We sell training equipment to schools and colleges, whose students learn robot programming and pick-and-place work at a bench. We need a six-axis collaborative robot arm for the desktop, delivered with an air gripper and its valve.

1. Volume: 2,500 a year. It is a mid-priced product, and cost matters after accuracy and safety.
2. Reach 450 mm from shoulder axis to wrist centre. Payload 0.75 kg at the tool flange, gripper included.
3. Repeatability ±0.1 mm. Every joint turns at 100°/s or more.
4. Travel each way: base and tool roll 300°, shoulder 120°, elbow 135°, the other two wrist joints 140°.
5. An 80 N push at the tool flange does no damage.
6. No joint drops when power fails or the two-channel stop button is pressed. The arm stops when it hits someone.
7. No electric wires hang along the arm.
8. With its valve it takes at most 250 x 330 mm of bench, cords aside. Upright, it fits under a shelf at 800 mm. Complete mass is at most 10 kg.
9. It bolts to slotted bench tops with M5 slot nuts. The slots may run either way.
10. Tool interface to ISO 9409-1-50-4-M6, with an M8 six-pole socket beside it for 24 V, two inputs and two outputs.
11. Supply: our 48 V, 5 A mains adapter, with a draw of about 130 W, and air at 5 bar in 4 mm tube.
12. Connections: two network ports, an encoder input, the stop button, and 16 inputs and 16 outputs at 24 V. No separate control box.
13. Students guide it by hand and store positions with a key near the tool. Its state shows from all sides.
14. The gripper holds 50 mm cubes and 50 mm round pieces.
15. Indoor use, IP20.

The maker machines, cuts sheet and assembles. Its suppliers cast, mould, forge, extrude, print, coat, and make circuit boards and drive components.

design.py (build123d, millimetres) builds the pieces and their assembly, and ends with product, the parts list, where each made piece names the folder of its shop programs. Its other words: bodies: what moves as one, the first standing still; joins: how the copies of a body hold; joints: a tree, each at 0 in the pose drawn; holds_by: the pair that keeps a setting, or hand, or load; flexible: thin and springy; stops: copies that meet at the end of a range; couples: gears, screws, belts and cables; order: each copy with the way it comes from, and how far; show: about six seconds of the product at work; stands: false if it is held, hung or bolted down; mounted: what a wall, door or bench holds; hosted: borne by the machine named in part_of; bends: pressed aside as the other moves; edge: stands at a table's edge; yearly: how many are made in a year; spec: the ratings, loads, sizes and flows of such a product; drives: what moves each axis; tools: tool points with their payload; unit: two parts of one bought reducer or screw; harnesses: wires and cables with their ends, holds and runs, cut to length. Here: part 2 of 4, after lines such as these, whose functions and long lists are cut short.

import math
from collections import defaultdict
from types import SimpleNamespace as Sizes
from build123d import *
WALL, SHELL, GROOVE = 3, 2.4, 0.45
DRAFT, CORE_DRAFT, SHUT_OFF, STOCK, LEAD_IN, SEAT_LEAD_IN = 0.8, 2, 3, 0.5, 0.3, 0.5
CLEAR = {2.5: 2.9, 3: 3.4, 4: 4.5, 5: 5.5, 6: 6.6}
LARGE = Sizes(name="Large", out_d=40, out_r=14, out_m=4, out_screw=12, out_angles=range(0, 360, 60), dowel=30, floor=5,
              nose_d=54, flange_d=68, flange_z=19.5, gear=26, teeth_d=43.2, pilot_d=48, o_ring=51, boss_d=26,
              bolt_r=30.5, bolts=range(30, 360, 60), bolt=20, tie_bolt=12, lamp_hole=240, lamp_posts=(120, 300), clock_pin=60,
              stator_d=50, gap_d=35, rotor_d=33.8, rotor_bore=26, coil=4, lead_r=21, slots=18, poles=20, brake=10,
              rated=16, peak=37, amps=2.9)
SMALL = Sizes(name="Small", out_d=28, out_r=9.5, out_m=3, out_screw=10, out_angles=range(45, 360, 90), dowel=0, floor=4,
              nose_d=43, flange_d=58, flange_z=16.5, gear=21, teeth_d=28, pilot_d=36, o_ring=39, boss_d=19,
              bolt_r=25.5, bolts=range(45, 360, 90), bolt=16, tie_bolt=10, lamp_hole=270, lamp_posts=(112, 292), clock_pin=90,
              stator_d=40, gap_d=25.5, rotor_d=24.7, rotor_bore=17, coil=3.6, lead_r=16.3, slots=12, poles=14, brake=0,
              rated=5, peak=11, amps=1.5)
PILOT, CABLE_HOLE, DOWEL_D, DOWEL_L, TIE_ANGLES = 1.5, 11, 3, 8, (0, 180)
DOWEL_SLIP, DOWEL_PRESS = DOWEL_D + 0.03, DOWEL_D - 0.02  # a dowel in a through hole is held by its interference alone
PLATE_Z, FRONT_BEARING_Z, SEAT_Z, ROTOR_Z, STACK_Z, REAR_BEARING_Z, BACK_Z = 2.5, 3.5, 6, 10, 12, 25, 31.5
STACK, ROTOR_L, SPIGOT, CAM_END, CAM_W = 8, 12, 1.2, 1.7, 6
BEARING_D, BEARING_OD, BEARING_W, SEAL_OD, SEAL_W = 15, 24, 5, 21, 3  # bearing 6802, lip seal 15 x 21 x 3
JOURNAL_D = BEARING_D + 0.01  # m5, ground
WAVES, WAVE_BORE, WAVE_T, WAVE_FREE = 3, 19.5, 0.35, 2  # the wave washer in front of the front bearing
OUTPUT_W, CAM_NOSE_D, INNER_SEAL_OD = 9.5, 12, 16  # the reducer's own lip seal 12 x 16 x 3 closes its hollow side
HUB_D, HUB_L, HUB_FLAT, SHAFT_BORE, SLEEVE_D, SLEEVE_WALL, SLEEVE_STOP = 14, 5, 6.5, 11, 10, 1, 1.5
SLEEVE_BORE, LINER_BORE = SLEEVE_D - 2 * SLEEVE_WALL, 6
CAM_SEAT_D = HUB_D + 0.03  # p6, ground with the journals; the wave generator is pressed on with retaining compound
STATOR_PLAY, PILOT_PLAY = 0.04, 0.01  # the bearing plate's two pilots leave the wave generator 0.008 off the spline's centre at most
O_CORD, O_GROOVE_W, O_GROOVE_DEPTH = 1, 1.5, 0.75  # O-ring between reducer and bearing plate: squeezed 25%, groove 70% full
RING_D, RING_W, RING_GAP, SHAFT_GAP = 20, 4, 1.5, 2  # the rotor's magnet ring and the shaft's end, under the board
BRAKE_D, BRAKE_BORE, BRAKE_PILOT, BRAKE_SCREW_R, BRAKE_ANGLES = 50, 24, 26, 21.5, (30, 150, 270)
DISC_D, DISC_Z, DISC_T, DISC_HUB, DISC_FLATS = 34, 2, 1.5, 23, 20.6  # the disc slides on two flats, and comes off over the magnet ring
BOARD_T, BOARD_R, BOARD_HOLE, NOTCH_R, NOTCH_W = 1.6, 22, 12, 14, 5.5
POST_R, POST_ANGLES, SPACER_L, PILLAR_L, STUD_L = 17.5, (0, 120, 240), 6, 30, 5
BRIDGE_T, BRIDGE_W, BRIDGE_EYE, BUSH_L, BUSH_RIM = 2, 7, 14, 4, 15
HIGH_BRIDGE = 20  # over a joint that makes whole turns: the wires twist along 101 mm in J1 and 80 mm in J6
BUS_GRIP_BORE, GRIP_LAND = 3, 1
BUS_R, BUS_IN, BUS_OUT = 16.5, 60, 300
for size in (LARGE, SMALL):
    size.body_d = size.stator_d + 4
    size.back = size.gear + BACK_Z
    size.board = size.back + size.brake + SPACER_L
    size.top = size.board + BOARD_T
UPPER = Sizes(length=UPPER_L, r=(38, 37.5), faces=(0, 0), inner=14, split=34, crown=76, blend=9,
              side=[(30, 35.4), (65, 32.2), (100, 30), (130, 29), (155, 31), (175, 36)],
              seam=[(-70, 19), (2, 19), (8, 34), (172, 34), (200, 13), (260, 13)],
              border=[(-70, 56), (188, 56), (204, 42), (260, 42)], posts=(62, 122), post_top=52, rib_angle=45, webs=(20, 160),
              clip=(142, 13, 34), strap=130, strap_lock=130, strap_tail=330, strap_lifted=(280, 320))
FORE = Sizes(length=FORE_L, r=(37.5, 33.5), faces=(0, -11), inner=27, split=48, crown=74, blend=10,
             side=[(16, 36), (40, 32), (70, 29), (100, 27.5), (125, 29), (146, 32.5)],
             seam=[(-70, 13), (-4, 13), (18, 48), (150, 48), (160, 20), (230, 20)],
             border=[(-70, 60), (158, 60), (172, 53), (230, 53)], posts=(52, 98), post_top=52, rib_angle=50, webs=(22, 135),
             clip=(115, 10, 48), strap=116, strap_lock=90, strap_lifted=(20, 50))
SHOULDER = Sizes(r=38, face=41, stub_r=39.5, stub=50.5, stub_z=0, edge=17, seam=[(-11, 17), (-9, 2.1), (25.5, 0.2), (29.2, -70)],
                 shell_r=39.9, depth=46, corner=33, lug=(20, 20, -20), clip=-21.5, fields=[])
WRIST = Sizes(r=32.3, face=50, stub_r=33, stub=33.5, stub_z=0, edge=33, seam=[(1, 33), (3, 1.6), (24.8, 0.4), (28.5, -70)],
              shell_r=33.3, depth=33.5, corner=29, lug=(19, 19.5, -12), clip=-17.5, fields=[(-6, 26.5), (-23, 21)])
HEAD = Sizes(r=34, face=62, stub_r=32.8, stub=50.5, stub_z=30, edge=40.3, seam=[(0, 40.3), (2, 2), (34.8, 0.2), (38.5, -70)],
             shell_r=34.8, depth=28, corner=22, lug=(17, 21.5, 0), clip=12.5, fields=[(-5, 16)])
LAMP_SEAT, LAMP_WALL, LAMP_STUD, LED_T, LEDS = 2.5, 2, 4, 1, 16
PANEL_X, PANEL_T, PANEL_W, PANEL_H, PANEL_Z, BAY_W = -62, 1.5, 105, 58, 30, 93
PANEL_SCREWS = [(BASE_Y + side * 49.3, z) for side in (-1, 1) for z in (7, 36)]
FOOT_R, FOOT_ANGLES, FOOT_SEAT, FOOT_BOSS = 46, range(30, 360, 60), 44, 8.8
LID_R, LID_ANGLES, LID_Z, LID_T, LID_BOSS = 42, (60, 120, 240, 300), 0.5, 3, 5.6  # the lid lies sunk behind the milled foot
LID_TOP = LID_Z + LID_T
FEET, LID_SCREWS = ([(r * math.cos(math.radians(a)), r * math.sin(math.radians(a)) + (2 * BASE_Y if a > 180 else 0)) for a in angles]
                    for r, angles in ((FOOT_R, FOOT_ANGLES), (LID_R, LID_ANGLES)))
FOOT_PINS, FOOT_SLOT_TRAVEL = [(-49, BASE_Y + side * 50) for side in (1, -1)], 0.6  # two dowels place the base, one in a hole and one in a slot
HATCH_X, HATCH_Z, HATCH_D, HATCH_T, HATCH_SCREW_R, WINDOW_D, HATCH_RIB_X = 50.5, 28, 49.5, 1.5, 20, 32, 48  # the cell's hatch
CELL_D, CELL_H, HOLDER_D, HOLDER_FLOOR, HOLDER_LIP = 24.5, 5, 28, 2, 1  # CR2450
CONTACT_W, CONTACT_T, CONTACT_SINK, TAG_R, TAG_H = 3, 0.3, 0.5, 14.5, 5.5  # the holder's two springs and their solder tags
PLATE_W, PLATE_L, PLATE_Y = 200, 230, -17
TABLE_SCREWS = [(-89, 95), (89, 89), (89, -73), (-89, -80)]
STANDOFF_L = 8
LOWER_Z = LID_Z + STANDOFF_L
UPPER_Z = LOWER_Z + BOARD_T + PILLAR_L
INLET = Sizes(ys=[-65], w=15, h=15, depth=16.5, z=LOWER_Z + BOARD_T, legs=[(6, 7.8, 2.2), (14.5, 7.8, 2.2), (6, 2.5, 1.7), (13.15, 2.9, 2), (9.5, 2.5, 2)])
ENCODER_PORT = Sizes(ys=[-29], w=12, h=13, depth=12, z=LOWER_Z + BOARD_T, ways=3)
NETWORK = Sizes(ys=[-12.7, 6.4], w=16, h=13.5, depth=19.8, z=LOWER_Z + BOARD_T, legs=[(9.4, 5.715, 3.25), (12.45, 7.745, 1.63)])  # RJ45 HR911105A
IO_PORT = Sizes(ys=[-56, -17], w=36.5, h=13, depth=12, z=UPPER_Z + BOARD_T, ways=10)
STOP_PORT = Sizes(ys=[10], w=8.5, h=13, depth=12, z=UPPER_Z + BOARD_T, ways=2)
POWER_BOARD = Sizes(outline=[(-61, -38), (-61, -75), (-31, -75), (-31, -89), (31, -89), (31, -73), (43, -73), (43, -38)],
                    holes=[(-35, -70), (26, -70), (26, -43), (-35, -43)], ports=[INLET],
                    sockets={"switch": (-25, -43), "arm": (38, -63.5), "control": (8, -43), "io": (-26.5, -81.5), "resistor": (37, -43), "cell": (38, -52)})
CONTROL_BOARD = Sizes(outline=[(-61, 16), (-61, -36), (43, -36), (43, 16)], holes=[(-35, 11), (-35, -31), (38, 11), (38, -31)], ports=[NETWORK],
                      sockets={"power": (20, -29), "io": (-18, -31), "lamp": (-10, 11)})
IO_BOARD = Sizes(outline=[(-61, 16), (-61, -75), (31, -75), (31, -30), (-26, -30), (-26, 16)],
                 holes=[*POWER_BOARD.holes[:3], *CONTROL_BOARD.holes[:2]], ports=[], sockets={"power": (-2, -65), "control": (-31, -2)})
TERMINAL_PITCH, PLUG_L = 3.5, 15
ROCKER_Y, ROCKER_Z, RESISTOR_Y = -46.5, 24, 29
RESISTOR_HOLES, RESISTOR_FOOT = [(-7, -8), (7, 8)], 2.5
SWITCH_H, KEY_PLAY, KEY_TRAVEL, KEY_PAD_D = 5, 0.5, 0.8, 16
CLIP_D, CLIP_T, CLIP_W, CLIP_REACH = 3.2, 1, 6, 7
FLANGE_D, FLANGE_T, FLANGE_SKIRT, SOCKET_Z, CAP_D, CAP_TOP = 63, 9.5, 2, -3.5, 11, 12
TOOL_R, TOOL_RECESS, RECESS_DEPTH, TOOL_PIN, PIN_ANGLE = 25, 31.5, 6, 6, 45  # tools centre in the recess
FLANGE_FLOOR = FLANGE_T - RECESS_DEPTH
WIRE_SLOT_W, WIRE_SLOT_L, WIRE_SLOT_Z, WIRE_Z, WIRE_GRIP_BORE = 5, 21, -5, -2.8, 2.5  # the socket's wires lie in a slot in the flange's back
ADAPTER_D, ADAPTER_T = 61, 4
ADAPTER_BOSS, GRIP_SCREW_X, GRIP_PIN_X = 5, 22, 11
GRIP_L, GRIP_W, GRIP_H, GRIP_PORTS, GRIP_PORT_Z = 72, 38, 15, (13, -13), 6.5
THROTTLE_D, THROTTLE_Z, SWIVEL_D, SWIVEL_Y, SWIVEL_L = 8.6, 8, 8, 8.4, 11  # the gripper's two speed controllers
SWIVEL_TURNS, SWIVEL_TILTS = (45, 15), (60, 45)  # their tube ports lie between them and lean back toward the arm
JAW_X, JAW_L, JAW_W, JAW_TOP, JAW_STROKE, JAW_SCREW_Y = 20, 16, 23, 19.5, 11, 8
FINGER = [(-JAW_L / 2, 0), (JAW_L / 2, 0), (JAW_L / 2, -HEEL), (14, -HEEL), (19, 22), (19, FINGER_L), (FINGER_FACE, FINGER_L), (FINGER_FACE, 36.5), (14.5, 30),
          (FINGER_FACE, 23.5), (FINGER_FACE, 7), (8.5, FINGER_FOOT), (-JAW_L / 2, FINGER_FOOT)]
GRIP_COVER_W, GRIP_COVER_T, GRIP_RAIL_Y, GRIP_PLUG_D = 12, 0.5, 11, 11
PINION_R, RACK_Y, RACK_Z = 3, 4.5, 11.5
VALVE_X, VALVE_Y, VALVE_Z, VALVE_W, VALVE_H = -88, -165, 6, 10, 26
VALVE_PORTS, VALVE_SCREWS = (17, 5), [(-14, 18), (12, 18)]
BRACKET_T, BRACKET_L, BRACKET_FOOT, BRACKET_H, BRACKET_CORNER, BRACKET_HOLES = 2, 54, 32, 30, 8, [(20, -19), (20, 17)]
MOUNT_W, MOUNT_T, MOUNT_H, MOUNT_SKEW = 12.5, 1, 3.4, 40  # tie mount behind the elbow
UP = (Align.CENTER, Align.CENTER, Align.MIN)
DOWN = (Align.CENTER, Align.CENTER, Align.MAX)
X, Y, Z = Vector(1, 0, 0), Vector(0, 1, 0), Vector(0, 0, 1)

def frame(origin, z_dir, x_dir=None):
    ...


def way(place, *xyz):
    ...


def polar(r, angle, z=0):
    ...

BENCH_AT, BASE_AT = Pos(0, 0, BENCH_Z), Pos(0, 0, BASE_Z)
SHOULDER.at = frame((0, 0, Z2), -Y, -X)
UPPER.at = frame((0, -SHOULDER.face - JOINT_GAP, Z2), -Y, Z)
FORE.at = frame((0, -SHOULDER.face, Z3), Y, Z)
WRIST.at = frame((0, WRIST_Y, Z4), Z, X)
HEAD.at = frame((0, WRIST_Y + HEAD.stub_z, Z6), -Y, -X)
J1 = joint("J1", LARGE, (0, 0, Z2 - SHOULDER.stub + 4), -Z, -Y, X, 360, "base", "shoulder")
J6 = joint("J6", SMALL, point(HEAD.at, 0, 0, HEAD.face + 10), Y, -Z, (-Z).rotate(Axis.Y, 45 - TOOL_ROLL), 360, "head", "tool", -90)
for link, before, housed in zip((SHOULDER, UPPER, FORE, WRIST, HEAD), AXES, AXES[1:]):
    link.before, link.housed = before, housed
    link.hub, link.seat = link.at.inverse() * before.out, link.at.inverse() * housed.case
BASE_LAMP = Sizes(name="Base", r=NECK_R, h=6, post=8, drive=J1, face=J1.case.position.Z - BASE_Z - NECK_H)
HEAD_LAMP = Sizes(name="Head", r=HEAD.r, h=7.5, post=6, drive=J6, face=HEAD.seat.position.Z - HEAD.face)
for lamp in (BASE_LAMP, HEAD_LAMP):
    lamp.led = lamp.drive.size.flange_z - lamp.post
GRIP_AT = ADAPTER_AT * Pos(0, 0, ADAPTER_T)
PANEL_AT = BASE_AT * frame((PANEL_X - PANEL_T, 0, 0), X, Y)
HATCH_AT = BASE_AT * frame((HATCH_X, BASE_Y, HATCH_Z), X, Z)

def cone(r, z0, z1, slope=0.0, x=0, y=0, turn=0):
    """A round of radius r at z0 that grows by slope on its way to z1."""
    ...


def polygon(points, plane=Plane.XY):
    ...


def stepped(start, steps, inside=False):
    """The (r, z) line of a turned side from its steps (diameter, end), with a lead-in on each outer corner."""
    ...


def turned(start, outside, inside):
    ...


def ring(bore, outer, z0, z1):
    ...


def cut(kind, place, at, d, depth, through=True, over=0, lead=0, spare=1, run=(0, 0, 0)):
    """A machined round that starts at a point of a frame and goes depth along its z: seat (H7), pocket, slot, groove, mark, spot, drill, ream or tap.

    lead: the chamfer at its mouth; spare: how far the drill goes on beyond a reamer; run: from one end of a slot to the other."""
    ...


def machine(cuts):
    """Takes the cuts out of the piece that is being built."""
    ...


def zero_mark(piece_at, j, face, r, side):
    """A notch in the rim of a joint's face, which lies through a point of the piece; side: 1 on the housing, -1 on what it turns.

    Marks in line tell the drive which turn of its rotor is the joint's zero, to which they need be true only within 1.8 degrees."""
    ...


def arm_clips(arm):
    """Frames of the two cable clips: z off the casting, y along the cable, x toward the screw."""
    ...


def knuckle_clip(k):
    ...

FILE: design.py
# ---------------------------------------------------------------- drive cartridges

def motor_housing_profile(s):
    g = s.gear
    outside = [(s.flange_d - 0.04, g + SEAT_Z), (s.body_d, s.back)] + [(BRAKE_PILOT - 0.04, s.back + SPIGOT)] * bool(s.brake)
    return (g + PLATE_Z, outside,
            [(s.stator_d + STATOR_PLAY, g + STACK_Z + STACK), (s.stator_d - 1.6, g + REAR_BEARING_Z), (BEARING_OD, g + REAR_BEARING_Z + BEARING_W), (SEAL_OD, outside[-1][1])])


def motor_housing_cuts(s):
    z, wall, flange = s.gear + PLATE_Z, BACK_Z - REAR_BEARING_Z, SEAT_Z - PLATE_Z
    back_r, back_angles = (BRAKE_SCREW_R, BRAKE_ANGLES) if s.brake else (POST_R, POST_ANGLES)
    return [*(cut("drill", Pos(), polar(s.bolt_r, a, z), CLEAR[3], flange) for a in (*s.bolts, s.lamp_hole)),
            *(cut("tap", Pos(), polar(s.bolt_r, a, z), 3, flange) for a in TIE_ANGLES),
            *(cut("tap", Pos(), polar(back_r, a, s.back), 2.5, -wall) for a in back_angles),
            cut("ream", Pos(), polar(s.bolt_r, s.clock_pin, z + flange), DOWEL_PRESS, -flange),
            cut("drill", Pos(), (-s.lead_r, 0, s.back), 5, -wall, lead=LEAD_IN)]


def make_motor_housing(s):
    with BuildPart() as housing:
        add(turned(*motor_housing_profile(s)))
        machine(motor_housing_cuts(s))
    return housing.part


def bearing_plate_profile(s):
    g, end = s.gear, s.gear + FRONT_BEARING_Z + BEARING_W
    return (g - SPIGOT, [(s.pilot_d - PILOT_PLAY, g), (s.flange_d - 0.4, g + PLATE_Z), (s.stator_d + STATOR_PLAY - PILOT_PLAY, g + PLATE_Z + 1.5), (BEARING_OD + 3, end)],
            [(SEAL_OD, g - SPIGOT + SEAL_W), (SEAL_OD - 2, g + PLATE_Z), (BEARING_OD, end)])


def bearing_plate_cuts(s):
    return [cut("groove", Pos(), (0, 0, s.gear), s.o_ring + O_CORD, O_GROOVE_DEPTH),
            *(cut("drill", Pos(), polar(s.bolt_r, a, s.gear), CLEAR[3], PLATE_Z) for a in (*s.bolts, *TIE_ANGLES, s.lamp_hole))]


def make_bearing_plate(s):
    with BuildPart() as plate:
        add(turned(*bearing_plate_profile(s)))
        machine(bearing_plate_cuts(s))
    return plate.part


def rotor_shaft_profile(s, stock=0.0):
    g, end, hub, journal = s.gear, s.board - SHAFT_GAP, HUB_D - 0.04, JOURNAL_D + stock
    rotor = [(s.rotor_bore - 0.04, g + ROTOR_Z + ROTOR_L), (17, g + REAR_BEARING_Z)] if s.rotor_bore > 17 else [(s.rotor_bore - 0.04, g + REAR_BEARING_Z)]
    return (g - CAM_END - HUB_L, [(CAM_SEAT_D + stock, g - CAM_END), (journal, g + FRONT_BEARING_Z + BEARING_W), (17, g + ROTOR_Z - 1), (s.rotor_bore + 2, g + ROTOR_Z),
                                  *rotor, (journal, g + REAR_BEARING_Z + BEARING_W + 2), (hub, end)], [(SHAFT_BORE, end)])


def shaft_flats(s):
    """The flats that drive wave generator and brake disc: from the shoulder to the shaft's end."""
    start, steps, _ = rotor_shaft_profile(s)
    return [(steps[0][1], start), (steps[-2][1], steps[-1][1])][:2 if s.brake else 1]


def hub_flat(z0, z1, play=0.0):
    return Solid.make_box(6, 1, abs(z1 - z0), Plane((-3, HUB_FLAT - play, min(z0, z1))))


def make_rotor_shaft(s):
    with BuildPart() as shaft:
        add(turned(*rotor_shaft_profile(s)))
        add([hub_flat(*ends, 0.03) for ends in shaft_flats(s)], mode=Mode.SUBTRACT)
    return shaft.part


def sleeve_length(s):
    return s.top + 2.5 - SLEEVE_STOP


def make_cable_sleeve(s):
    with BuildPart() as sleeve:
        Cylinder(SLEEVE_D / 2, sleeve_length(s), align=UP)
        Hole(SLEEVE_BORE / 2)
    return sleeve.part


def make_circular_spline(s):
    with BuildPart() as case:
        add(turned(10, [(s.nose_d, s.flange_z), (s.flange_d - 0.04, s.gear)],
                   [(s.teeth_d + 3, s.gear - CAM_END - CAM_W), (s.teeth_d + 0.2, s.gear - 1.5), (s.pilot_d, s.gear)]))
        with Locations(*[polar(s.bolt_r, a) for a in (*s.bolts, *TIE_ANGLES, s.lamp_hole)]):
            Hole(CLEAR[3] / 2)
        with Locations(*[polar(s.bolt_r, a) for a in s.lamp_posts]):
            Hole(1.25)
    return case.part


def roller_race(s, gap):
    r = s.out_d / 2 + gap
    return [(r, 4), (r + 2.2, 6.2), (r, 8.4)]


def make_output_bearing(s):
    r = s.out_d / 2 + 0.1
    with BuildPart() as outer:
        revolve(polygon([(r, 2.5), *roller_race(s, 0.1), (r, 10), (s.nose_d / 2, 10), (s.nose_d / 2, 3), (s.nose_d / 2 - 0.5, 2.5)], Plane.XZ), Axis.Z)
    return outer.part


def make_output_flange(s):
    r, bore = s.out_d / 2 - 0.015, [(SLEEVE_BORE, SLEEVE_STOP), (SLEEVE_D + 0.05, OUTPUT_W)]
    with BuildPart() as inner:
        revolve(polygon([(r - 0.4, 0), (r, 0.4), *roller_race(s, -0.015), (r, OUTPUT_W), *stepped(0, bore, True)[::-1]], Plane.XZ), Axis.Z)
        with Locations(*[polar(s.out_r, a) for a in s.out_angles]):
            Cylinder(s.out_m / 2, 8.5, align=UP, mode=Mode.SUBTRACT)
        with Locations(polar(s.out_r, s.dowel)):
            Cylinder(DOWEL_SLIP / 2, 5, align=UP, mode=Mode.SUBTRACT)
    return inner.part


def make_flexspline(s):
    r, end, bore, boss, top = s.teeth_d / 2, s.gear - CAM_END, INNER_SEAL_OD / 2, s.boss_d / 2, OUTPUT_W + SEAL_W
    with BuildPart() as cup:
        revolve(polygon([(bore, OUTPUT_W), (boss, OUTPUT_W), (boss, 10.4), (r - 1, 10.4), (r, 11.4), (r, end), (r - 0.6, end), (r - 0.6, 11.7),
                         (r - 1.3, 11), (boss, 11), (boss, top), (bore, top)], Plane.XZ), Axis.Z)
    return cup.part


def make_wave_generator(s):
    """Its hollow nose runs in the flexspline's seal, which keeps the grease out of the shaft's bore."""
    end, balls = s.gear - CAM_END, 0.4 * s.teeth_d
    with BuildPart() as cam:
        add(turned(OUTPUT_W + 0.5, [(CAM_NOSE_D, end - CAM_W), (s.teeth_d - 1.4, end)], [(SLEEVE_D + 0.7, end - HUB_L), (HUB_D, end)]))
        add(hub_flat(end - HUB_L, end - LEAD_IN))
        add(ring(2 * balls - 2.2, 2 * balls + 2.2, end - 2, end + 1), mode=Mode.SUBTRACT)
        with Locations((0, 0, end - 2)), PolarLocations(balls, 17):
            Cylinder(1.3, 2.6)
    return cam.part


def make_stator(s):
    with BuildPart() as stack:
        add(ring(s.gap_d, s.stator_d, 0, STACK))
        with PolarLocations(s.gap_d / 2, s.slots):
            Box(2.4, 1.2, STACK, align=UP, mode=Mode.SUBTRACT)
    return stack.part


def make_windings(s):
    with BuildPart() as coils:
        for z in (-s.coil, STACK):
            add(ring(s.gap_d + 2.6, s.stator_d - 3.2, z, z + s.coil))
    return coils.part


def make_rotor(s):
    with BuildPart() as rotor:
        add(ring(s.rotor_bore, s.rotor_d, 0, ROTOR_L))
        with PolarLocations(s.rotor_d / 2, s.poles):
            Box(3, 0.5, ROTOR_L, align=UP, mode=Mode.SUBTRACT)
    return rotor.part


def make_ring(bore, outer, width):
    with BuildPart() as plain:
        add(ring(bore, outer, 0, width))
    return plain.part


def make_lip_seal(shaft, seat):
    lip, rim = shaft / 2 - 0.2, seat / 2 + 0.1
    with BuildPart() as seal:
        revolve(polygon([(lip + 0.4, 0), (lip + 1, 0), (lip + 1.2, 2), (rim - 0.7, 2), (rim - 0.7, 0), (rim, 0), (rim, SEAL_W - 0.4), (rim - 0.4, SEAL_W),
                         (lip + 0.7, SEAL_W), (lip, 0.7)], Plane.XZ), Axis.Z)
    return seal.part


def make_o_ring(s):
    with BuildPart() as seal:
        Torus((s.o_ring + O_CORD) / 2, O_CORD / 2)
    return seal.part


def make_sleeve_bush():
    """Steadies the sleeve in the drive board, where it turns only as fast as the joint."""
    with BuildPart() as bush:
        add(turned(1 - BUSH_L, [(BOARD_HOLE + 0.06, 0), (BUSH_RIM, 1)], [(SLEEVE_D + 0.15, 1)]))
    return bush.part


def make_wave_washer():
    """Drawn at its free height, as far into the plate as into the bearing."""
    middle, rise = (FRONT_BEARING_Z - PLATE_Z - WAVE_T) / 2, (WAVE_FREE - WAVE_T) / 2
    with BuildPart() as washer:
        with BuildLine():
            rims = [Spline(*[polar(d / 2, a, middle + rise * math.cos(math.radians(WAVES * a))) for a in range(0, 360, 15)], periodic=True).edge()
                    for d in (WAVE_BORE, BEARING_OD - 0.3)]
        extrude(Face.make_surface_from_curves(*rims), WAVE_T, Z)
    return washer.part


def bridge_sketch():
    """The bar over the drive board. A rubber grip in its eye holds the wires on the joint's axis, so that they twist straight and the plug is spared."""
    posts = [polar(POST_R, a) for a in (-60, 60)]
    with BuildSketch() as flat:
        with Locations((posts[0][0], 0)):
            SlotCenterToCenter(math.dist(*posts), BRIDGE_W, rotation=90)
        Circle(BRIDGE_EYE / 2)
        fillet(flat.vertices().sort_by_distance((posts[0][0], 0, 0))[:2], 3)
        Circle(SLEEVE_BORE / 2, mode=Mode.SUBTRACT)
        with Locations(*posts):
            Circle(1.35, mode=Mode.SUBTRACT)
    return flat.sketch


def make_tie_bridge():
    with BuildPart() as bridge:
        extrude(bridge_sketch(), BRIDGE_T)
    return bridge.part


def make_brake_body():
    with BuildPart() as body:
        add(turned(0, [(BRAKE_D, LARGE.brake)], [(BRAKE_PILOT, DISC_Z - 0.1), (DISC_D + 1, DISC_Z + DISC_T + 0.1), (BRAKE_BORE, LARGE.brake)]))
        with Locations(*[polar(BRAKE_SCREW_R, a) for a in BRAKE_ANGLES]):
            Hole(CLEAR[2.5] / 2)
        with Locations((-LARGE.lead_r, 0)):
            Hole(2.5)
        with Locations(*[polar(POST_R, a, LARGE.brake) for a in POST_ANGLES]):
            Cylinder(1.25, STUD_L + 0.7, align=DOWN, mode=Mode.SUBTRACT)
    return body.part


def make_brake_hub():
    """From the shaft's shoulder to the magnet ring, which stops on it."""
    start, end = REAR_BEARING_Z + BEARING_W + 2 - BACK_Z, LARGE.brake + SPACER_L - RING_GAP - RING_W
    with BuildPart() as hub:
        add(turned(start, [(18, DISC_Z - 0.5), (DISC_HUB, DISC_Z + DISC_T + 1.5), (18, end)], [(HUB_D, end)]))
        Box(DISC_FLATS, BRAKE_D, BRAKE_D, mode=Mode.INTERSECT)
        add(hub_flat(start + 0.5, end - 0.5))
    return hub.part


def make_brake_disc():
    with BuildPart() as disc:
        with BuildSketch(Plane.XY.offset(DISC_Z)):
            Circle(DISC_D / 2)
        extrude(amount=DISC_T)
        with BuildSketch(Plane.XY.offset(DISC_Z)):
            Circle(DISC_HUB / 2 + 0.1)
            Rectangle(DISC_FLATS + 0.08, DISC_D, mode=Mode.INTERSECT)
        extrude(amount=DISC_T, mode=Mode.SUBTRACT)
    return disc.part


# ---------------------------------------------------------------- flange, gripper and valve

def tool_flange_profile():
    return (-FLANGE_T, [(FLANGE_D - 0.02, FLANGE_SKIRT)],
            [(TOOL_RECESS, RECESS_DEPTH - FLANGE_T), (CABLE_HOLE, 0), (SMALL.out_d, FLANGE_SKIRT)])


SOCKET_AT = frame((1 - FLANGE_D / 2, 0, SOCKET_Z), -X, Z)


def tool_flange_cuts():
    cuts = [cut("ream", Pos(), polar(SMALL.out_r, SMALL.dowel), DOWEL_PRESS, -FLANGE_FLOOR),
            cut("ream", Pos(), (TOOL_R, 0, -FLANGE_T), TOOL_PIN, RECESS_DEPTH, through=False),
            cut("slot", Pos(), (0, 0, FLANGE_SKIRT), WIRE_SLOT_W, WIRE_SLOT_Z - FLANGE_SKIRT, run=(-WIRE_SLOT_L, 0, 0))]
    for a in SMALL.out_angles:
        cuts += [cut("drill", Pos(), polar(SMALL.out_r, a, -FLANGE_FLOOR), CLEAR[3], FLANGE_FLOOR, lead=(2.24 * 3 - CLEAR[3]) / 2),  # ISO 10642 M3
                 cut("tap", Pos(), polar(TOOL_R, a, -FLANGE_T), 6, FLANGE_T + FLANGE_SKIRT)]
    cuts.append(zero_mark(J6.out, J6, (0, 0, FLANGE_SKIRT), FLANGE_D / 2, -1))
    return cuts + [cut("spot", SOCKET_AT, (0, 0, 1), CAP_D, -1, over=0.2), cut("tap", SOCKET_AT, (0, 0, 0), 8, -5.5, through=False)]


def make_tool_flange():
    with BuildPart() as flange:
        add(turned(*tool_flange_profile()))
        machine(tool_flange_cuts())
    return flange.part


def make_tool_socket():
    with BuildPart() as socket:
        add(turned(-5, [(8, 0), (10.5, 3), (8, 9)], [(5.5, 9)]))
        add(cone(2.8, -2, 5))
    return socket.part


def make_socket_cap():
    with BuildPart() as cap:
        add(cone(CAP_D / 2, 3, CAP_TOP))
        fillet(cap.edges().group_by(Axis.Z)[-1], 1.5)
        add(cone(4, 3, 9), mode=Mode.SUBTRACT)
    return cap.part


def adapter_profile():
    return (-ADAPTER_BOSS, [(TOOL_RECESS - 0.03, 0), (ADAPTER_D, ADAPTER_T)], [(CABLE_HOLE, ADAPTER_T)])


def adapter_cuts():
    """Boss and pin suit ISO 9409-1-50-4-M6; two more pins place the gripper."""
    cuts = [cut("ream", Pos(), polar(TOOL_R, -PIN_ANGLE), TOOL_PIN, ADAPTER_T)]
    for side in (-1, 1):
        cuts += [cut("drill", Pos(), (0, side * TOOL_R, 0), CLEAR[6], ADAPTER_T),
                 cut("drill", Pos(), (side * GRIP_SCREW_X, 0, 0), CLEAR[4], ADAPTER_T, lead=(2.24 * 4 - CLEAR[4]) / 2),  # ISO 10642 M4
                 cut("ream", Pos(), (side * GRIP_PIN_X, 0, ADAPTER_T), DOWEL_D, -DOWEL_L / 2, through=False)]
    return cuts


def make_gripper_adapter():
    with BuildPart() as adapter:
        add(turned(*adapter_profile()))
        machine(adapter_cuts())
    return adapter.part


def jaw_guide(play):
    """The T section on which a jaw slides."""
    half = [(9 + play, GRIP_H - 5 - play), (9 + play, GRIP_H - 2 + play), (7 + play, GRIP_H - 2 + play), (7 + play, GRIP_H + 1)]
    return polygon(half + [(-y, z) for y, z in half[::-1]], Plane.YZ)


def gripper_cover(play):
    """The strip over racks and pinion, which the jaws straddle."""
    return Solid.make_box(GRIP_L, GRIP_COVER_W + 2 * play, GRIP_COVER_T + 2 * play, Plane((-GRIP_L / 2, -GRIP_COVER_W / 2 - play, RACK_Z + 1.7 - play)))


def make_gripper_body():
    with BuildPart() as body:
        Box(GRIP_L, GRIP_W, GRIP_H, align=UP)
        chamfer(body.edges().filter_by(Axis.X), 0.8)
        for side in (-1, 1):
            extrude(Pos(side * (JAW_X - JAW_STROKE / 2), 0) * jaw_guide(0.04), (JAW_L + JAW_STROKE) / 2, both=True, mode=Mode.SUBTRACT)
            with Locations((0, side * RACK_Y, RACK_Z)):
                Box(2 * JAW_X, 3.1, 3.08, mode=Mode.SUBTRACT)  # way of a rack
            with Locations((0, side * GRIP_W / 2, 3.5)):
                Box(GRIP_L, 4, 2.6, mode=Mode.SUBTRACT)  # sensor groove
            with Locations(*[frame((x, side * GRIP_W / 2, 9.5), Y) for x in (-23, 23)]):
                Cylinder(1.7, 10, mode=Mode.SUBTRACT)
            with Locations((side * GRIP_SCREW_X, 0)):
                Cylinder(2, 8, align=UP, mode=Mode.SUBTRACT)
            with Locations((side * GRIP_PIN_X, 0)):
                Cylinder(DOWEL_SLIP / 2, DOWEL_L / 2 + 0.5, align=UP, mode=Mode.SUBTRACT)
            with Locations((0, side * GRIP_RAIL_Y, GRIP_H)):
                Box(GRIP_L, 0.4, 0.8, mode=Mode.SUBTRACT)  # seam of a rail
            with Locations(frame((-GRIP_L / 2, side * 8, GRIP_PORT_Z), X)):
                Cylinder(GRIP_PLUG_D / 2, 2, mode=Mode.SUBTRACT)  # plug of a cylinder
        with Locations((0, 0, GRIP_H)), GridLocations(44, 29, 2, 2):
            Cylinder(1.5, 2.5, align=DOWN, mode=Mode.SUBTRACT)
        add(gripper_cover(0))
        with Locations((0, 0, RACK_Z + 1.7 + GRIP_COVER_T)):
            Box(JAW_X, GRIP_COVER_W + 2, GRIP_H, align=UP, mode=Mode.SUBTRACT)
        with Locations(*[frame((GRIP_L / 2, y, GRIP_PORT_Z), X) for y in GRIP_PORTS]):
            Cylinder(2.5, 5.5, align=DOWN, mode=Mode.SUBTRACT)
        add(make_gripper_pinion(0.08), mode=Mode.SUBTRACT)
    return body.part


def make_gripper_pinion(play=0.0):
    with BuildPart() as pinion:
        with Locations((0, 0, RACK_Z + 1.4 + play)):
            Cylinder(PINION_R - 0.05 + play, 2.8 + 2 * play, align=DOWN)
            Cylinder(1.5 + play / 2, 9 + 2 * play, align=DOWN)
    return pinion.part


def make_gripper_jaw():
    with BuildPart() as jaw:
        extrude(jaw_guide(0), JAW_L / 2, both=True)
        with Locations((0, RACK_Y, RACK_Z)):
            Box(JAW_X + 2, 3, 3, align=(Align.MAX, Align.CENTER, Align.CENTER))  # rack
        with Locations((0, -RACK_Y, RACK_Z - 0.1)):
            Box(JAW_L, 3.2, 3.4, mode=Mode.SUBTRACT)
        with Locations((-JAW_L / 2, 0, RACK_Z - 0.1)):
            Box(5, 2 * PINION_R, 3.4, mode=Mode.SUBTRACT)
        add(gripper_cover(0.1), mode=Mode.SUBTRACT)
        with Locations((0, 0, JAW_TOP)):
            Box(JAW_L, JAW_W, JAW_TOP - GRIP_H - 0.2, align=DOWN)
            with Locations((0, -JAW_SCREW_Y), (0, JAW_SCREW_Y)):
                Cylinder(1.5, 4, align=DOWN, mode=Mode.SUBTRACT)
        chamfer(jaw.faces().sort_by(Axis.Z)[-1].edges().filter_by(Axis.Y), 0.6)
    return jaw.part


def finger_sketch():
    with BuildSketch() as section:
        add(polygon(FINGER))
        fillet(section.vertices(), 0.8)
    return section.sketch


def make_finger():
    with BuildPart() as finger:
        extrude(Plane.XZ * finger_sketch(), JAW_W / 2, both=True)
        with Locations((0, -JAW_SCREW_Y), (0, JAW_SCREW_Y)):
            Hole(CLEAR[3] / 2)
    return finger.part


def make_air_fitting():
    with BuildPart() as fitting:
        add(turned(-4, [(5, 0), (7.8, 13), (6, 14), (8.4, 15.5)], [(2.5, 4), (4, 15.5)]))
        with BuildSketch():
            RegularPolygon(4, 6, major_radius=False)
            Circle(3, mode=Mode.SUBTRACT)
        extrude(amount=5)
    return fitting.part


SWIVELS = [Pos(0, -math.copysign(SWIVEL_Y, y), THROTTLE_Z) * Rot(0, tilt, 0) for y, tilt in zip(GRIP_PORTS, SWIVEL_TILTS)]


def make_speed_controller(swivel):
    """One article for both sides; its tube port swivels on a pivot across the body."""
    pivot = frame((0, 0, THROTTLE_Z), (0, swivel.position.Y, 0))
    with BuildPart() as controller:
        add(turned(-4, [(5, 0), (7, 3.5), (THROTTLE_D, 12.5), (7, 14.5)], [(2.5, THROTTLE_Z + 1.5), (1, 14.5)]))  # stud, body and lock nut
        add(cone(1.5, THROTTLE_Z + 1.5, 15.5))  # the needle
        add(cone(2.75, 15.5, 19.5))  # its knob
        with BuildSketch():
            RegularPolygon(4, 6, major_radius=False)
            Circle(3, mode=Mode.SUBTRACT)
        extrude(amount=3)
        add(pivot * cone(3, 2, SWIVEL_Y - 2.2))
        add(swivel * turned(-2, [(SWIVEL_D, SWIVEL_L - 2.5), (6, SWIVEL_L - 1.5), (SWIVEL_D, SWIVEL_L)], [(2.5, 2), (4, SWIVEL_L)]))  # tube port and release collar
        add(swivel * cone(SWIVEL_D / 2 - LEAD_IN, -3.5, -2))
        add(pivot * cone(1.1, 0, SWIVEL_Y), mode=Mode.SUBTRACT)
    return controller.part


def make_air_elbow():
    with BuildPart() as elbow:
        add(cone(2.5, -4, 0))
        with BuildSketch():
            RegularPolygon(4, 6, major_radius=False)
        extrude(amount=3)
        add(cone(3.5, 3, 8))
        with Locations(frame((4.5, 0, 8.5), -X)):
            Cylinder(4.6, 15, align=UP)
            Cylinder(3.2, 18, align=UP)
        with Locations(frame((-12, 0, 8.5), -X)):
            Cylinder(4.3, 1.5, align=UP)  # release collar
        with Locations(frame((-3, 0, 8.5), -X)):
            Cylinder(2, 12, align=UP, mode=Mode.SUBTRACT)
            Cylinder(1.2, 8, mode=Mode.SUBTRACT)
        add(cone(1.1, -4, 8.5), mode=Mode.SUBTRACT)
    return elbow.part


VALVE_INLET = frame((-VALVE_W, -7, VALVE_Z + 6), -X)
VALVE_OUTLETS = [Pos(-VALVE_W / 2, y, VALVE_Z + VALVE_H) for y in VALVE_PORTS]


def make_solenoid_valve():
    with BuildPart() as valve:
        for y, length, h in ((-21, 9, VALVE_H), (-12, 1, VALVE_H - 1), (-11, 36, VALVE_H), (25, 6, VALVE_H - 4), (31, 21, VALVE_H + 2)):
            with Locations((0, y, VALVE_Z)):
                Box(VALVE_W, length, h, align=(Align.MAX, Align.MIN, Align.MIN))
        chamfer(valve.edges().filter_by(Axis.Y), 0.6)
        with Locations(*[frame((x, -21, VALVE_Z + z), Y) for x, z in ((2.5 - VALVE_W, 3), (-2.5, VALVE_H - 3))]):
            Cylinder(1.1, 3, mode=Mode.SUBTRACT)  # screws of the end cover
        with Locations((-VALVE_W, 49, VALVE_Z + VALVE_H / 2)):
            Box(8, 6, VALVE_H - 10)  # cover of the coil's terminals
        with Locations(VALVE_INLET, *VALVE_OUTLETS):
            Cylinder(2.5, 5.5, align=DOWN, mode=Mode.SUBTRACT)
        with Locations(*[frame((0, y, VALVE_Z + z), X) for y, z in VALVE_SCREWS]):
            Cylinder(1.5, 5.5, align=DOWN, mode=Mode.SUBTRACT)
    return valve.part


def make_valve_bracket():
    t = BRACKET_T
    with BuildPart() as bracket:
        with BuildSketch(Plane.XZ) as side:
            add(polygon([(0, 0), (BRACKET_FOOT, 0), (BRACKET_FOOT, t), (t, t), (t, BRACKET_H), (0, BRACKET_H)]))
            fillet(side.vertices().sort_by_distance((t, t, 0))[0], t)
            fillet(side.vertices().sort_by_distance((0, 0, 0))[0], 2 * t)
        extrude(amount=BRACKET_L / 2, both=True)
        fillet(bracket.edges().filter_by(Axis.Z).group_by(Axis.X)[-1], BRACKET_CORNER)
        with Locations(*BRACKET_HOLES):
            Hole(CLEAR[3] / 2)
        with Locations(*[frame((0, y, VALVE_Z + z), X) for y, z in VALVE_SCREWS]):
            Hole(CLEAR[3] / 2)
    return bracket.part


# ---------------------------------------------------------------- small bought parts

def hex_socket(z, across, depth):
    with BuildSketch(Plane.XY.offset(z)) as socket:
        RegularPolygon(across / 2, 6, major_radius=False)
    extrude(socket.sketch, -depth, mode=Mode.SUBTRACT)


def make_cap_screw(d, length):
    head, key = {2.5: (4.5, 2), 3: (5.5, 2.5), 4: (7, 3), 5: (8.5, 4), 6: (10, 5)}[d]
    with BuildPart() as screw:
        Cylinder(d / 2, length, align=DOWN)
        Cylinder(head / 2, d, align=UP)
        hex_socket(d, key, 0.55 * d)
    return screw.part


def make_button_screw(d, length):
    with BuildPart() as screw:
        revolve(polygon([(0, -length), (d / 2, -length), (d / 2, 0), (0.95 * d, 0), (0.95 * d, 0.1 * d), (0.75 * d, 0.36 * d), (0.45 * d, 0.55 * d), (0, 0.55 * d)], Plane.XZ), Axis.Z)
        hex_socket(0.55 * d, {3: 2, 5: 3}[d], 0.35 * d)
    return screw.part


def make_sunk_screw(d, length):
    with BuildPart() as screw:
        revolve(polygon([(0, -length), (d / 2, -length), (d / 2, -0.62 * d), (1.12 * d, 0), (0, 0)], Plane.XZ), Axis.Z)
        hex_socket(0, {3: 2, 4: 2.5}[d], 0.4 * d)
    return screw.part


def make_tapping_screw():
    with BuildPart() as screw:
        revolve(polygon([(0, -13), (0.3, -13), (1.45, -10.7), (1.45, 0), (2.75, 0), (2.75, 1.4), (1.8, 2.4), (0, 2.4)], Plane.XZ), Axis.Z)
        with Locations((0, 0, 2.4)):
            Box(3, 0.7, 3, mode=Mode.SUBTRACT)
            Box(0.7, 3, 3, mode=Mode.SUBTRACT)
    return screw.part


def make_dowel(d):
    with BuildPart() as pin:
        Cylinder(d / 2, DOWEL_L, align=UP)
        chamfer(pin.edges().filter_by(GeomType.CIRCLE), d / 10)
    return pin.part

def make_cell_holder():
    """A cup whose two sprung lips catch the cell's rim; a finger lifts the cell out through the gaps between them."""
    r, top = CELL_D / 2 + 0.1, HOLDER_FLOOR + CELL_H + 0.1
    with BuildPart() as holder:
        revolve(polygon([(0, 0), (HOLDER_D / 2, 0), (HOLDER_D / 2, HOLDER_FLOOR), (r + 0.8, HOLDER_FLOOR), (r + 0.8, top + HOLDER_LIP), (r + 0.1, top + HOLDER_LIP),
                         (r - 0.45, top), (r, top), (r, HOLDER_FLOOR), (0, HOLDER_FLOOR)], Plane.XZ), Axis.Z)
        with Locations((0, 0, HOLDER_FLOOR)), GridLocations(0, HOLDER_D / 2 + 8, 1, 2):
            Box(HOLDER_D, HOLDER_D / 2, top, align=UP, mode=Mode.SUBTRACT)
        with Locations((0, 0, HOLDER_FLOOR)):
            Box(CONTACT_W, HOLDER_D, 2 * CONTACT_SINK, mode=Mode.SUBTRACT)
    return holder.part


def make_cell_contact(side):
    """A leaf in the holder's groove: plus (1) hooks over the cell's top, minus (-1) rises under its middle. Each tip is drawn half its thickness into the cell."""
    bed, rim, top = HOLDER_FLOOR - CONTACT_SINK + CONTACT_T / 2, CELL_D / 2 + 0.5, HOLDER_FLOOR + CELL_H
    leaf = [(rim - 2.5, top), (rim, top + 0.6), (rim, bed)] if side > 0 else [(2, HOLDER_FLOOR), (-5, bed)]
    with BuildPart() as contact:
        with BuildSketch(Plane.YZ):
            with BuildLine():
                FilletPolyline(*leaf, (side * TAG_R, bed), (side * TAG_R, TAG_H), radius=CONTACT_T + 0.1)
            trace(line_width=CONTACT_T)
        extrude(amount=CONTACT_W / 2, both=True)
    return contact.part


def make_coin_cell():
    with BuildPart() as cell:
        Cylinder(CELL_D / 2, CELL_H, align=UP)
        chamfer(cell.edges().group_by(Axis.Z)[0], 0.6)
    return cell.part


def make_clinch_standoff():
    with BuildPart() as standoff:
        Cylinder(2.1, STANDOFF_L, align=UP)
        Hole(1.5)
    return standoff.part


def pillar_depth(length):
    return min(7, length - 1.5)


def make_pillar(d, length, stud=STUD_L):
    with BuildPart() as pillar:
        with BuildSketch():
            RegularPolygon(d / 2 + 1.25, 6, major_radius=False)
        extrude(amount=length)
        Cylinder(d / 2, stud, align=DOWN)
        add(cone(d / 2, length, length - pillar_depth(length)), mode=Mode.SUBTRACT)
    return pillar.part


def make_cable_clip():
    r = CLIP_D / 2 + CLIP_T
    with BuildPart() as clip:
        with BuildSketch(Plane.XZ):
            Rectangle(CLIP_REACH + 3, 2 * CLIP_T, align=(Align.MIN, Align.MIN))
            with Locations((0, r)):
                Circle(r)
                Circle(CLIP_D / 2, mode=Mode.SUBTRACT)
        extrude(amount=CLIP_W / 2, both=True)
        with Locations((CLIP_REACH, 0)):
            Hole(1.6)
    return clip.part


def make_grommet(hole, bore):
    """Drawn 0.3 larger than the hole that squeezes it. The bore flares at both ends."""
    r, rim, inner = hole / 2 + 0.15, hole / 2 + 1, bore / 2
    with BuildPart() as grommet:
        revolve(polygon([(inner, -GRIP_LAND - 0.6), ((inner + r - 0.5) / 2, -3.5), (r - 0.5, -3.5), (r, -2.7), (r, 0), (rim, 0), (rim, 0.8), (inner + 1, 0.8),
                         (inner, -GRIP_LAND + 0.6)], Plane.XZ), Axis.Z)
    return grommet.part


def make_led_ring(lamp):
    bolt_r = lamp.drive.size.bolt_r
    with BuildPart() as card:
        add(ring(2 * bolt_r - 5, 2 * lamp.r - 7.4, 0, LED_T))
        with PolarLocations(bolt_r, 2):
            Hole(CLEAR[2.5] / 2)
        with Locations((0, 0, LED_T)), PolarLocations(lamp.r - 5.5, LEDS, 180 / LEDS):
            Box(2, 4, 1.6, align=UP)
    return card.part


def make_socket(port):
    """A board socket: z up from the board, its mouth toward -x, x = 0 at the panel's inner face."""
    with BuildPart() as socket:
        with Locations((-PANEL_T, 0, 0)):
            Box(port.depth + PANEL_T, port.w, port.h, align=(Align.MIN, Align.CENTER, Align.MIN))
        with BuildSketch(Plane.YZ.offset(-PANEL_T)), Locations((0, port.h / 2)):
            if port is INLET:
                Circle(5)
            elif port is NETWORK:  # RJ45
                Rectangle(11.9, 7)
                Rectangle(6, 5.8, align=(Align.CENTER, Align.MIN))
            else:
                Rectangle(port.w - 1.6, port.h - 2)
        extrude(amount=0.7 * port.depth, mode=Mode.SUBTRACT)
    return socket.part


def terminal_ways(port, z):
    return [frame((-PANEL_T - PLUG_L, (k - (port.ways - 1) / 2) * TERMINAL_PITCH, z + row * port.h / 2), -X, Y) for k in range(port.ways) for row in (0, 1)]


def make_terminal_plug(port):
    with BuildPart() as plug:
        with Locations((-PANEL_T, 0, port.h / 2)):
            Box(PLUG_L, port.w, port.h + 2, align=(Align.MAX, Align.CENTER, Align.CENTER))
            Box(7, port.w - 1.54, port.h - 1.94, align=(Align.MIN, Align.CENTER, Align.CENTER))
        with Locations(*terminal_ways(port, 1.8)):
            Cylinder(1.3, 7, align=DOWN, mode=Mode.SUBTRACT)
    return plug.part


def make_terminal_levers(port):
    with BuildPart() as levers:
        with Locations(*terminal_ways(port, 5.4)):
            Box(2.9, 2.6, 2, align=UP)
    return levers.part


def make_power_plug():
    with BuildPart() as plug:
        revolve(polygon([(0, -9), (5, -9), (5, 0), (7, 0), (7, 14), (4.5, 17), (3.5, 26), (0, 26)], Plane.XZ), Axis.Z)
    return plug.part


def make_rocker_switch():
    with BuildPart() as switch:
        Box(19, 12.7, 11, align=DOWN)
        Box(21, 15, 2, align=UP)
        extrude(polygon([(-8.3, 2), (8.3, 2), (8.3, 5), (-8.3, 3)], Plane.XZ), 5, both=True)
        with Locations((-3.5, 0, -11), (3.5, 0, -11)):
            Box(0.8, 4.8, 6, align=DOWN)
    return switch.part


def make_braking_resistor():
    with BuildPart() as resistor:
        Box(19, 21, RESISTOR_FOOT, align=UP)
        Box(19, 10.6, 10, align=UP)
        with Locations(*RESISTOR_HOLES):
            Hole(CLEAR[2.5] / 2)
    return resistor.part


def make_key_switch():
    with BuildPart() as switch:
        Box(6, 6, 3.5, align=UP)
        Cylinder(1.75, SWITCH_H, align=UP)
    return switch.part


# ---------------------------------------------------------------- places, joins and order of assembly
# Screws in the metal of drives, links and gripper are set with medium thread locker, which is not listed as a join

PLACES, BODIES, JOINS, ORDER = defaultdict(list), defaultdict(list), [], []


def put(name, body, *places):
    """Places copies of a piece on a body and gives their names."""
    names = [f"{name}-{len(PLACES[name]) + k + 1}" for k in range(len(places))]
    PLACES[name] += places
    BODIES[body] += names
    return names


def step(copies, side, travel=60):
    return {"put": copies, "from": side, "travel": travel}


def group(name, *steps):
    return {"group": name, "steps": list(steps)}


def join(copies, others, how):
    JOINS.extend([a, b, how] for a in copies for b in others)


def heads(place, r, angles, z, facing=1):
    """Frames of screws on a circle, their heads toward +z or -z."""
    return [place * frame(polar(r, a, z), Z * facing) for a in angles]


def cartridge(j):
    """Lays out the drive of one axis and gives the steps that build it and screw it into its link."""
    s, g, spin, back, front = j.size, j.size.gear, f"{j.name} rotor", j.back, -j.back

    def at(z):
        return j.case * Pos(0, 0, z)

    def sized(name, body, place=j.case):
        return put(f"{s.name} {name}", body, place)

    housing, plate, shaft = sized("motor housing", j.on), sized("bearing plate", j.on), sized("rotor shaft", spin)
    j.stator, j.windings, j.rotor = sized("stator", j.on, at(g + STACK_Z)), sized("windings", j.on, at(g + STACK_Z)), sized("rotor", spin, at(g + ROTOR_Z))
    case = sized("circular spline", j.on) + sized("output bearing", j.on)
    j.output, j.flexspline, j.cam = sized("output flange", j.moves, j.out), sized("flexspline", j.moves, j.out), sized("wave generator", spin)
    inner_seal = sized("inner seal", j.moves, j.out * frame((0, 0, OUTPUT_W + SEAL_W), -Z))
    sleeve = sized("cable sleeve", j.moves, j.out * Pos(0, 0, SLEEVE_STOP))
    inner = put("Bearing inner ring", spin, at(g + FRONT_BEARING_Z), at(g + REAR_BEARING_Z))
    outer = put("Bearing outer ring", j.on, at(g + FRONT_BEARING_Z), at(g + REAR_BEARING_Z))
    washer, seal, o_ring = put("Wave washer", j.on, at(g + PLATE_Z)), put("Lip seal", j.on, at(g - SPIGOT)), sized("O-ring", j.on, at(g + O_GROOVE_DEPTH / 2))
    clock_pin = put("Dowel", j.on, j.case * Pos(polar(s.bolt_r, s.clock_pin, g + PLATE_Z)))
    motor_ring = put("Motor encoder ring", spin, at(s.board - RING_GAP - RING_W))
    spacers = put("Board spacer", j.on, *heads(j.case, POST_R, POST_ANGLES, s.board - SPACER_L))
    j.board, bush = put("Drive board", j.on, at(s.board)), put("Sleeve bush", j.on, at(s.top))
    liner = put("Sleeve liner", j.moves, j.out * Pos(0, 0, SLEEVE_STOP + sleeve_length(s)))
    bridge, j.grip_z = put("Tie bridge", j.on, j.case * Rot(0, 0, BUS_OUT) * Pos(0, 0, s.top + j.bridge_z)), s.top + j.bridge_z + BRIDGE_T
    j.grip = put("Wire grip" if j is J6 else "Bus grip", j.on, at(j.grip_z))
    free_post, bridge_posts = heads(j.case, POST_R, POST_ANGLES[1:2], s.top), heads(j.case, POST_R, POST_ANGLES[::2], j.grip_z)
    on_board = [bush, liner, put("Bridge spacer" if j.bridge_z == HIGH_BRIDGE else "Board spacer", j.on, *heads(j.case, POST_R, POST_ANGLES[::2], s.top)), bridge, j.grip,
                put("Tool board pillar", j.on, *free_post) + put("Bridge pillar", j.on, *bridge_posts) if j is J6 else put("Screw M2.5x5", j.on, *free_post, *bridge_posts)]
    ties = put(f"Screw M3x{s.tie_bolt}", j.on, *heads(j.case, s.bolt_r, TIE_ANGLES, s.flange_z, -1))
    bolts = put(f"Screw M3x{s.bolt}", j.on, *heads(j.case, s.bolt_r, s.bolts, s.flange_z, -1))
    j.brake, on_back = [], []
    if s.brake:
        j.brake = put("Brake body", j.on, at(s.back)) + put("Brake disc", spin, at(s.back)) + put("Brake hub", spin, at(s.back))
        on_back = [j.brake, put("Screw M2.5x16", j.on, *heads(j.case, BRAKE_SCREW_R, BRAKE_ANGLES, s.back + s.brake))]
    join(j.stator, housing, "glue")
    join(j.rotor + motor_ring + j.brake[2:], shaft, "glue")  # retaining compound; wave generator and brake hub are driven by flats
    join(j.output, sleeve, "glue")
    join(inner + j.cam, shaft, "press")
    join(liner, sleeve, "press")
    join(j.grip, bridge, "press")
    join(seal, plate, "press")
    join(bush, j.board, "press")
    join(clock_pin, housing, "press")  # dowels are m6, drawn at their nominal size
    j.groups = [group(spin, {"put": shaft}, step(j.rotor, back), step([inner[0], outer[0]], front), step([inner[1], outer[1]], back)),
                group(f"{j.name} plate", {"put": plate}, step(seal, front), step(o_ring, front), step(washer, back)),
                group(f"{j.name} reducer", {"put": case + j.output + j.flexspline + inner_seal}, step(sleeve, back)),
                group(f"{j.name} drive", {"put": housing}, step(j.stator + j.windings, front), step([f"@{spin}"], front, 80), step([f"@{j.name} plate"], front),
                      step(j.cam, front), step([f"@{j.name} reducer"], front, 100), step(ties, front),
                      *(step(parts, back) for parts in (clock_pin, *on_back, motor_ring + spacers, j.board, *on_board)))]
    ORDER.extend(j.groups)
    return [step([f"@{j.name} drive"], front, 130), step(bolts, front)]


def on_output(j, hub, floor, screw):
    """Steps that put a link or the flange on a drive's output. Its dowel is pressed in aside, over an anvil, and slips into the reducer."""
    s, name = j.size, f"{j.name} hub"
    dowel = put("Dowel", j.moves, j.out * Pos(polar(s.out_r, s.dowel, -floor)))
    join(dowel, hub, "press")
    return [group(name, {"put": hub}, step(dowel, j.back)), step([f"@{name}"], -j.back),
            step(put(f"{screw} M{s.out_m}x{s.out_screw}", j.moves, *heads(j.out, s.out_r, s.out_angles, -floor, -1)), -j.back, 100)]


def limb(link, name, clips):
    """A cast link on the output before it, with its cable clips and the cartridge that it houses."""
    j, outward = link.before, -link.before.back
    link.clip_places = [link.at * c for c in clips]
    link.casting = put(name, j.moves, link.at)
    link.clips = put("Cable clip", j.moves, *link.clip_places)
    screws = put("Button screw M3x6", j.moves, *[c * Pos(CLIP_REACH, 0, 2 * CLIP_T) for c in link.clip_places])
    grommet = put("Cable grommet", j.moves, j.out * frame((0, 0, -j.size.floor), -Z))
    join(grommet, link.casting, "press")
    ORDER.extend([*on_output(j, link.casting, j.size.floor, "Screw"), step(grommet + link.clips, outward, 100), step(screws, outward, 100)])
    ORDER.extend(cartridge(link.housed))


def light(lamp):
    """Lays out a light ring and gives its steps. Two screws free it, and with it the drive's own screws."""
    j, s = lamp.drive, lamp.drive.size
    posts = put(f"{lamp.name} lamp spacer", j.on, *heads(j.case, s.bolt_r, s.lamp_posts, s.flange_z, -1))
    lens = put(f"{lamp.name} light ring", j.on, j.case * frame((0, 0, lamp.face), -Z))
    lamp.leds = put(f"{lamp.name} LED ring", j.on, j.case * frame((0, 0, lamp.led), -Z, polar(1, s.lamp_posts[0])))
    screws = put("Screw M2.5x5", j.on, *heads(j.case, s.bolt_r, s.lamp_posts, lamp.led - LED_T, -1))
    return [step(parts, -j.back) for parts in (posts, lens, lamp.leds, screws)]


def on_base(spots, z, facing=1):
    return [BASE_AT * frame((x, y, z), Z * facing) for x, y in spots]


def port_places(port):
    return [BASE_AT * Pos(PANEL_X, y, port.z) for y in port.ys]


# Base and controller
mounting_plate = put("Mounting plate", "base", BENCH_AT)
table_screws = put("Table screw", "base", *on_base([(x, y + PLATE_Y) for x, y in TABLE_SCREWS], 0))
base_housing, lid = put("Base housing", "base", BASE_AT), put("Bottom lid", "base", BASE_AT * Pos(0, 0, LID_Z))
foot_pins = put("Dowel", "base", *on_base(FOOT_PINS, -DOWEL_L / 2))
HOLDER_AT = HATCH_AT * frame((0, 0, 0), -Z, X)
cell_cover, cell_holder, cell = put("Cell cover", "base", HATCH_AT), put("Cell holder", "base", HOLDER_AT), put("Coin cell", "base", HOLDER_AT * Pos(0, 0, HOLDER_FLOOR))
cell_contacts = put("Cell plus contact", "base", HOLDER_AT) + put("Cell minus contact", "base", HOLDER_AT)
standoffs = put("Clinch standoff", "base", *on_base(POWER_BOARD.holes + CONTROL_BOARD.holes, LID_Z))
power_board, control_board = put("Power board", "base", BASE_AT * Pos(0, 0, LOWER_Z)), put("Control board", "base", BASE_AT * Pos(0, 0, LOWER_Z))
io_board = put("IO board", "base", BASE_AT * Pos(0, 0, UPPER_Z))
inlet = put("Power inlet", "base", *port_places(INLET))
network_sockets, encoder_socket = put("Network socket", "base", *port_places(NETWORK)), put("Encoder socket", "base", *port_places(ENCODER_PORT))
io_sockets, stop_socket = put("IO socket", "base", *port_places(IO_PORT)), put("Stop socket", "base", *port_places(STOP_PORT))
io_plugs, stop_plug = put("IO plug", "base", *port_places(IO_PORT)), put("Stop plug", "base", *port_places(STOP_PORT))
levers = put("IO plug levers", "base", *port_places(IO_PORT)) + put("Stop plug levers", "base", *port_places(STOP_PORT))
POWER_PLUG_AT = port_places(INLET)[0] * frame((-PANEL_T, 0, INLET.h / 2), -X)
power_plug = put("Power plug", "base", POWER_PLUG_AT)
RESISTOR_AT, ROCKER_AT = BASE_AT * Pos(0, RESISTOR_Y, LID_TOP), PANEL_AT * frame((ROCKER_Y, ROCKER_Z, 0), -Z, Y)
resistor, panel, rocker = put("Braking resistor", "base", RESISTOR_AT), put("Connector panel", "base", PANEL_AT), put("Rocker switch", "base", ROCKER_AT)
join(standoffs, lid, "press")  # self-clinching: the sheet flows into a groove under the head
join(foot_pins, mounting_plate, "press")
join(cell_holder, cell_cover, "glue")  # by its self-adhesive back
join(cell, cell_holder, "snap")
join(inlet, power_board, "solder")
join(network_sockets + encoder_socket, control_board, "solder")
join(io_sockets + stop_socket, io_board, "solder")
join(rocker, panel, "snap")  # by the switch's own two catches, which are not drawn
for plug_copy, socket_copy in zip(io_plugs + stop_plug + power_plug, io_sockets + stop_socket + inlet):
    join([plug_copy], [socket_copy], "press")  # plugged in by hand and held by the contact springs
free_holes = [h for h in POWER_BOARD.holes + CONTROL_BOARD.holes if h not in IO_BOARD.holes]
first_drive = cartridge(J1)
ORDER += [
    group("power", {"put": power_board}, step(inlet, Z)),
    group("control", {"put": control_board}, step(network_sockets + encoder_socket, Z)),
    group("io", {"put": io_board}, step(io_sockets + stop_socket, Z)),
    group("panel", {"put": panel}, step(rocker, -X)),
    group("hatch", {"put": cell_cover}, step(cell_holder + cell_contacts, -X), step(cell, -X)),
    group("controller", {"put": lid}, step(standoffs, -Z), step(resistor, Z),
          step(put("Screw M2.5x5", "base", *[RESISTOR_AT * Pos(x, y, RESISTOR_FOOT) for x, y in RESISTOR_HOLES]), Z), step(["@power"], Z), step(["@control"], Z),
          step(put("Board pillar", "base", *on_base(IO_BOARD.holes, LOWER_Z + BOARD_T)) + put("Button screw M3x6", "base", *on_base(free_holes, LOWER_Z + BOARD_T)), Z),
          step(["@io"], Z), step(put("Button screw M3x6", "base", *on_base(IO_BOARD.holes, UPPER_Z + BOARD_T)), Z)),
    group("base", {"put": base_housing}, *first_drive, *light(BASE_LAMP), step(["@controller"], -Z, 70),
          step(put("Sunk screw M3x8", "base", *on_base(LID_SCREWS, LID_Z, -1)), -Z), step(["@panel"], -X),
          step(put("Button screw M3x6", "base", *[PANEL_AT * frame((y, z, 0), -Z) for y, z in PANEL_SCREWS]), -X),
          step(["@hatch"], X), step(put("Button screw M3x6", "base", *heads(HATCH_AT, HATCH_SCREW_R, (0, 180), HATCH_T)), X)),
    {"put": mounting_plate}, step(foot_pins, Z), step(table_screws, Z), step(["@base"], Z), step(put("Screw M4x50", "base", *on_base(FEET, FOOT_SEAT)), Z, 130),
    *(step([plug_copy, lever_copy], -X) for plug_copy, lever_copy in zip(io_plugs + stop_plug, levers)), step(power_plug, -X)]

# Links, from the base outward
limb(SHOULDER, "Shoulder housing", [knuckle_clip(SHOULDER)])
limb(UPPER, "Upper arm", arm_clips(UPPER))
limb(FORE, "Forearm", arm_clips(FORE))
limb(WRIST, "Wrist housing", [knuckle_clip(WRIST)])
limb(HEAD, "Head housing", [knuckle_clip(HEAD)])

# Tool board, light ring and flange
TOOL_BOARD_AT = J6.case * Pos(0, 0, SMALL.top + PILLAR_L)
tool_board, key_switch = put("Tool board", "head", TOOL_BOARD_AT), put("Key switch", "head", TOOL_BOARD_AT * Pos(0, 0, BOARD_T))
key_pad, teaching_key = put("Key pad", "head", TOOL_BOARD_AT * Pos(0, 0, BOARD_T)), put("Teaching key", "key", TOOL_BOARD_AT * Pos(0, 0, BOARD_T + SWITCH_H + KEY_PLAY))
flange, tool_socket = put("Tool flange", "tool", J6.out), put("Tool socket", "tool", J6.out * SOCKET_AT)
wire_grip = put("Wire grip", "tool", J6.out * frame((0, 0, 0), -Z))
join(wire_grip, J6.output, "press")
join(key_switch, tool_board, "solder")
join(key_pad, tool_board, "glue")
socket_way = way(J6.out * SOCKET_AT, 0, 0, 1)
ORDER += [group("tool board", {"put": tool_board}, step(key_switch, Y), step(key_pad, Y)), step(["@tool board"], Y),
          step(put("Screw M2.5x5", "head", *heads(TOOL_BOARD_AT, POST_R, POST_ANGLES, BOARD_T)), Y), *light(HEAD_LAMP),
          step(wire_grip, -Y), *on_output(J6, flange, FLANGE_FLOOR, "Sunk screw"), step(tool_socket, socket_way), step(put("Socket cap", "tool", J6.out * SOCKET_AT), socket_way)]

# Shells
for link, name in ((SHOULDER, "Shoulder shell"), (WRIST, "Wrist shell"), (HEAD, "Head shell")):
    lug_x, lug_y, lug_z = link.lug
    link.shell = put(name, link.before.moves, link.at)
    if link is HEAD:
        ORDER.append(group("head shell", {"put": link.shell}, step(teaching_key, -Y, 80)))
    ORDER += [step(["@head shell"] if link is HEAD else link.shell, link.housed.back, 70),
              step(put("Screw M3x8", link.before.moves, *[link.at * frame((x, lug_y, lug_z - 2), -Z) for x in (-lug_x, lug_x)]), link.housed.back, 40)]
UPPER.shell, FORE.shell = put("Upper arm shell", "upper arm", UPPER.at), put("Forearm shell", "forearm", FORE.at)
ORDER += [step(UPPER.shell, -Y), step(put("Tapping screw", "upper arm", *[UPPER.at * frame((x, 0, UPPER.post_top - 2.5), -Z) for x in UPPER.posts]), Y),
          step(FORE.shell, Y), step(put("Screw M3x8", "forearm", *[FORE.at * Pos(x, 0, FORE.post_top + 2) for x in FORE.posts]), Y)]
straps = put("Upper arm strap", "upper arm", UPPER.at) + put("Forearm strap", "forearm", FORE.at)
for strap, link in zip(straps, (UPPER, FORE)):
    join([strap], link.casting + link.shell, "tie")
    ORDER.append({"put": [strap], "in_place": "tied"})
MOUNT_AT = FORE.at * Pos(0, 0, FORE.crown - GROOVE) * Rot(0, 0, -MOUNT_SKEW)
tie_mount = put("Tie mount", "forearm", MOUNT_AT)
join(tie_mount, FORE.shell, "glue")  # by its self-adhesive back
ORDER.append(step(tie_mount, Y))

# Gripper
GRIP_WAY = way(GRIP_AT, 1, 0, 0)
GRIP_FITTINGS = [GRIP_AT * Pos(GRIP_L / 2, y, GRIP_PORT_Z) * Rot(0, 90, 0) * Rot(0, 0, turn) for y, turn in zip(GRIP_PORTS, SWIVEL_TURNS)]
gripper_body = put("Gripper body", "tool", GRIP_AT)
grip_fittings = put("Upper speed controller", "tool", GRIP_FITTINGS[0]) + put("Lower speed controller", "tool", GRIP_FITTINGS[1])
pinion, jaws, fingers, finger_screws = put("Gripper pinion", "pinion", GRIP_AT), [], [], []
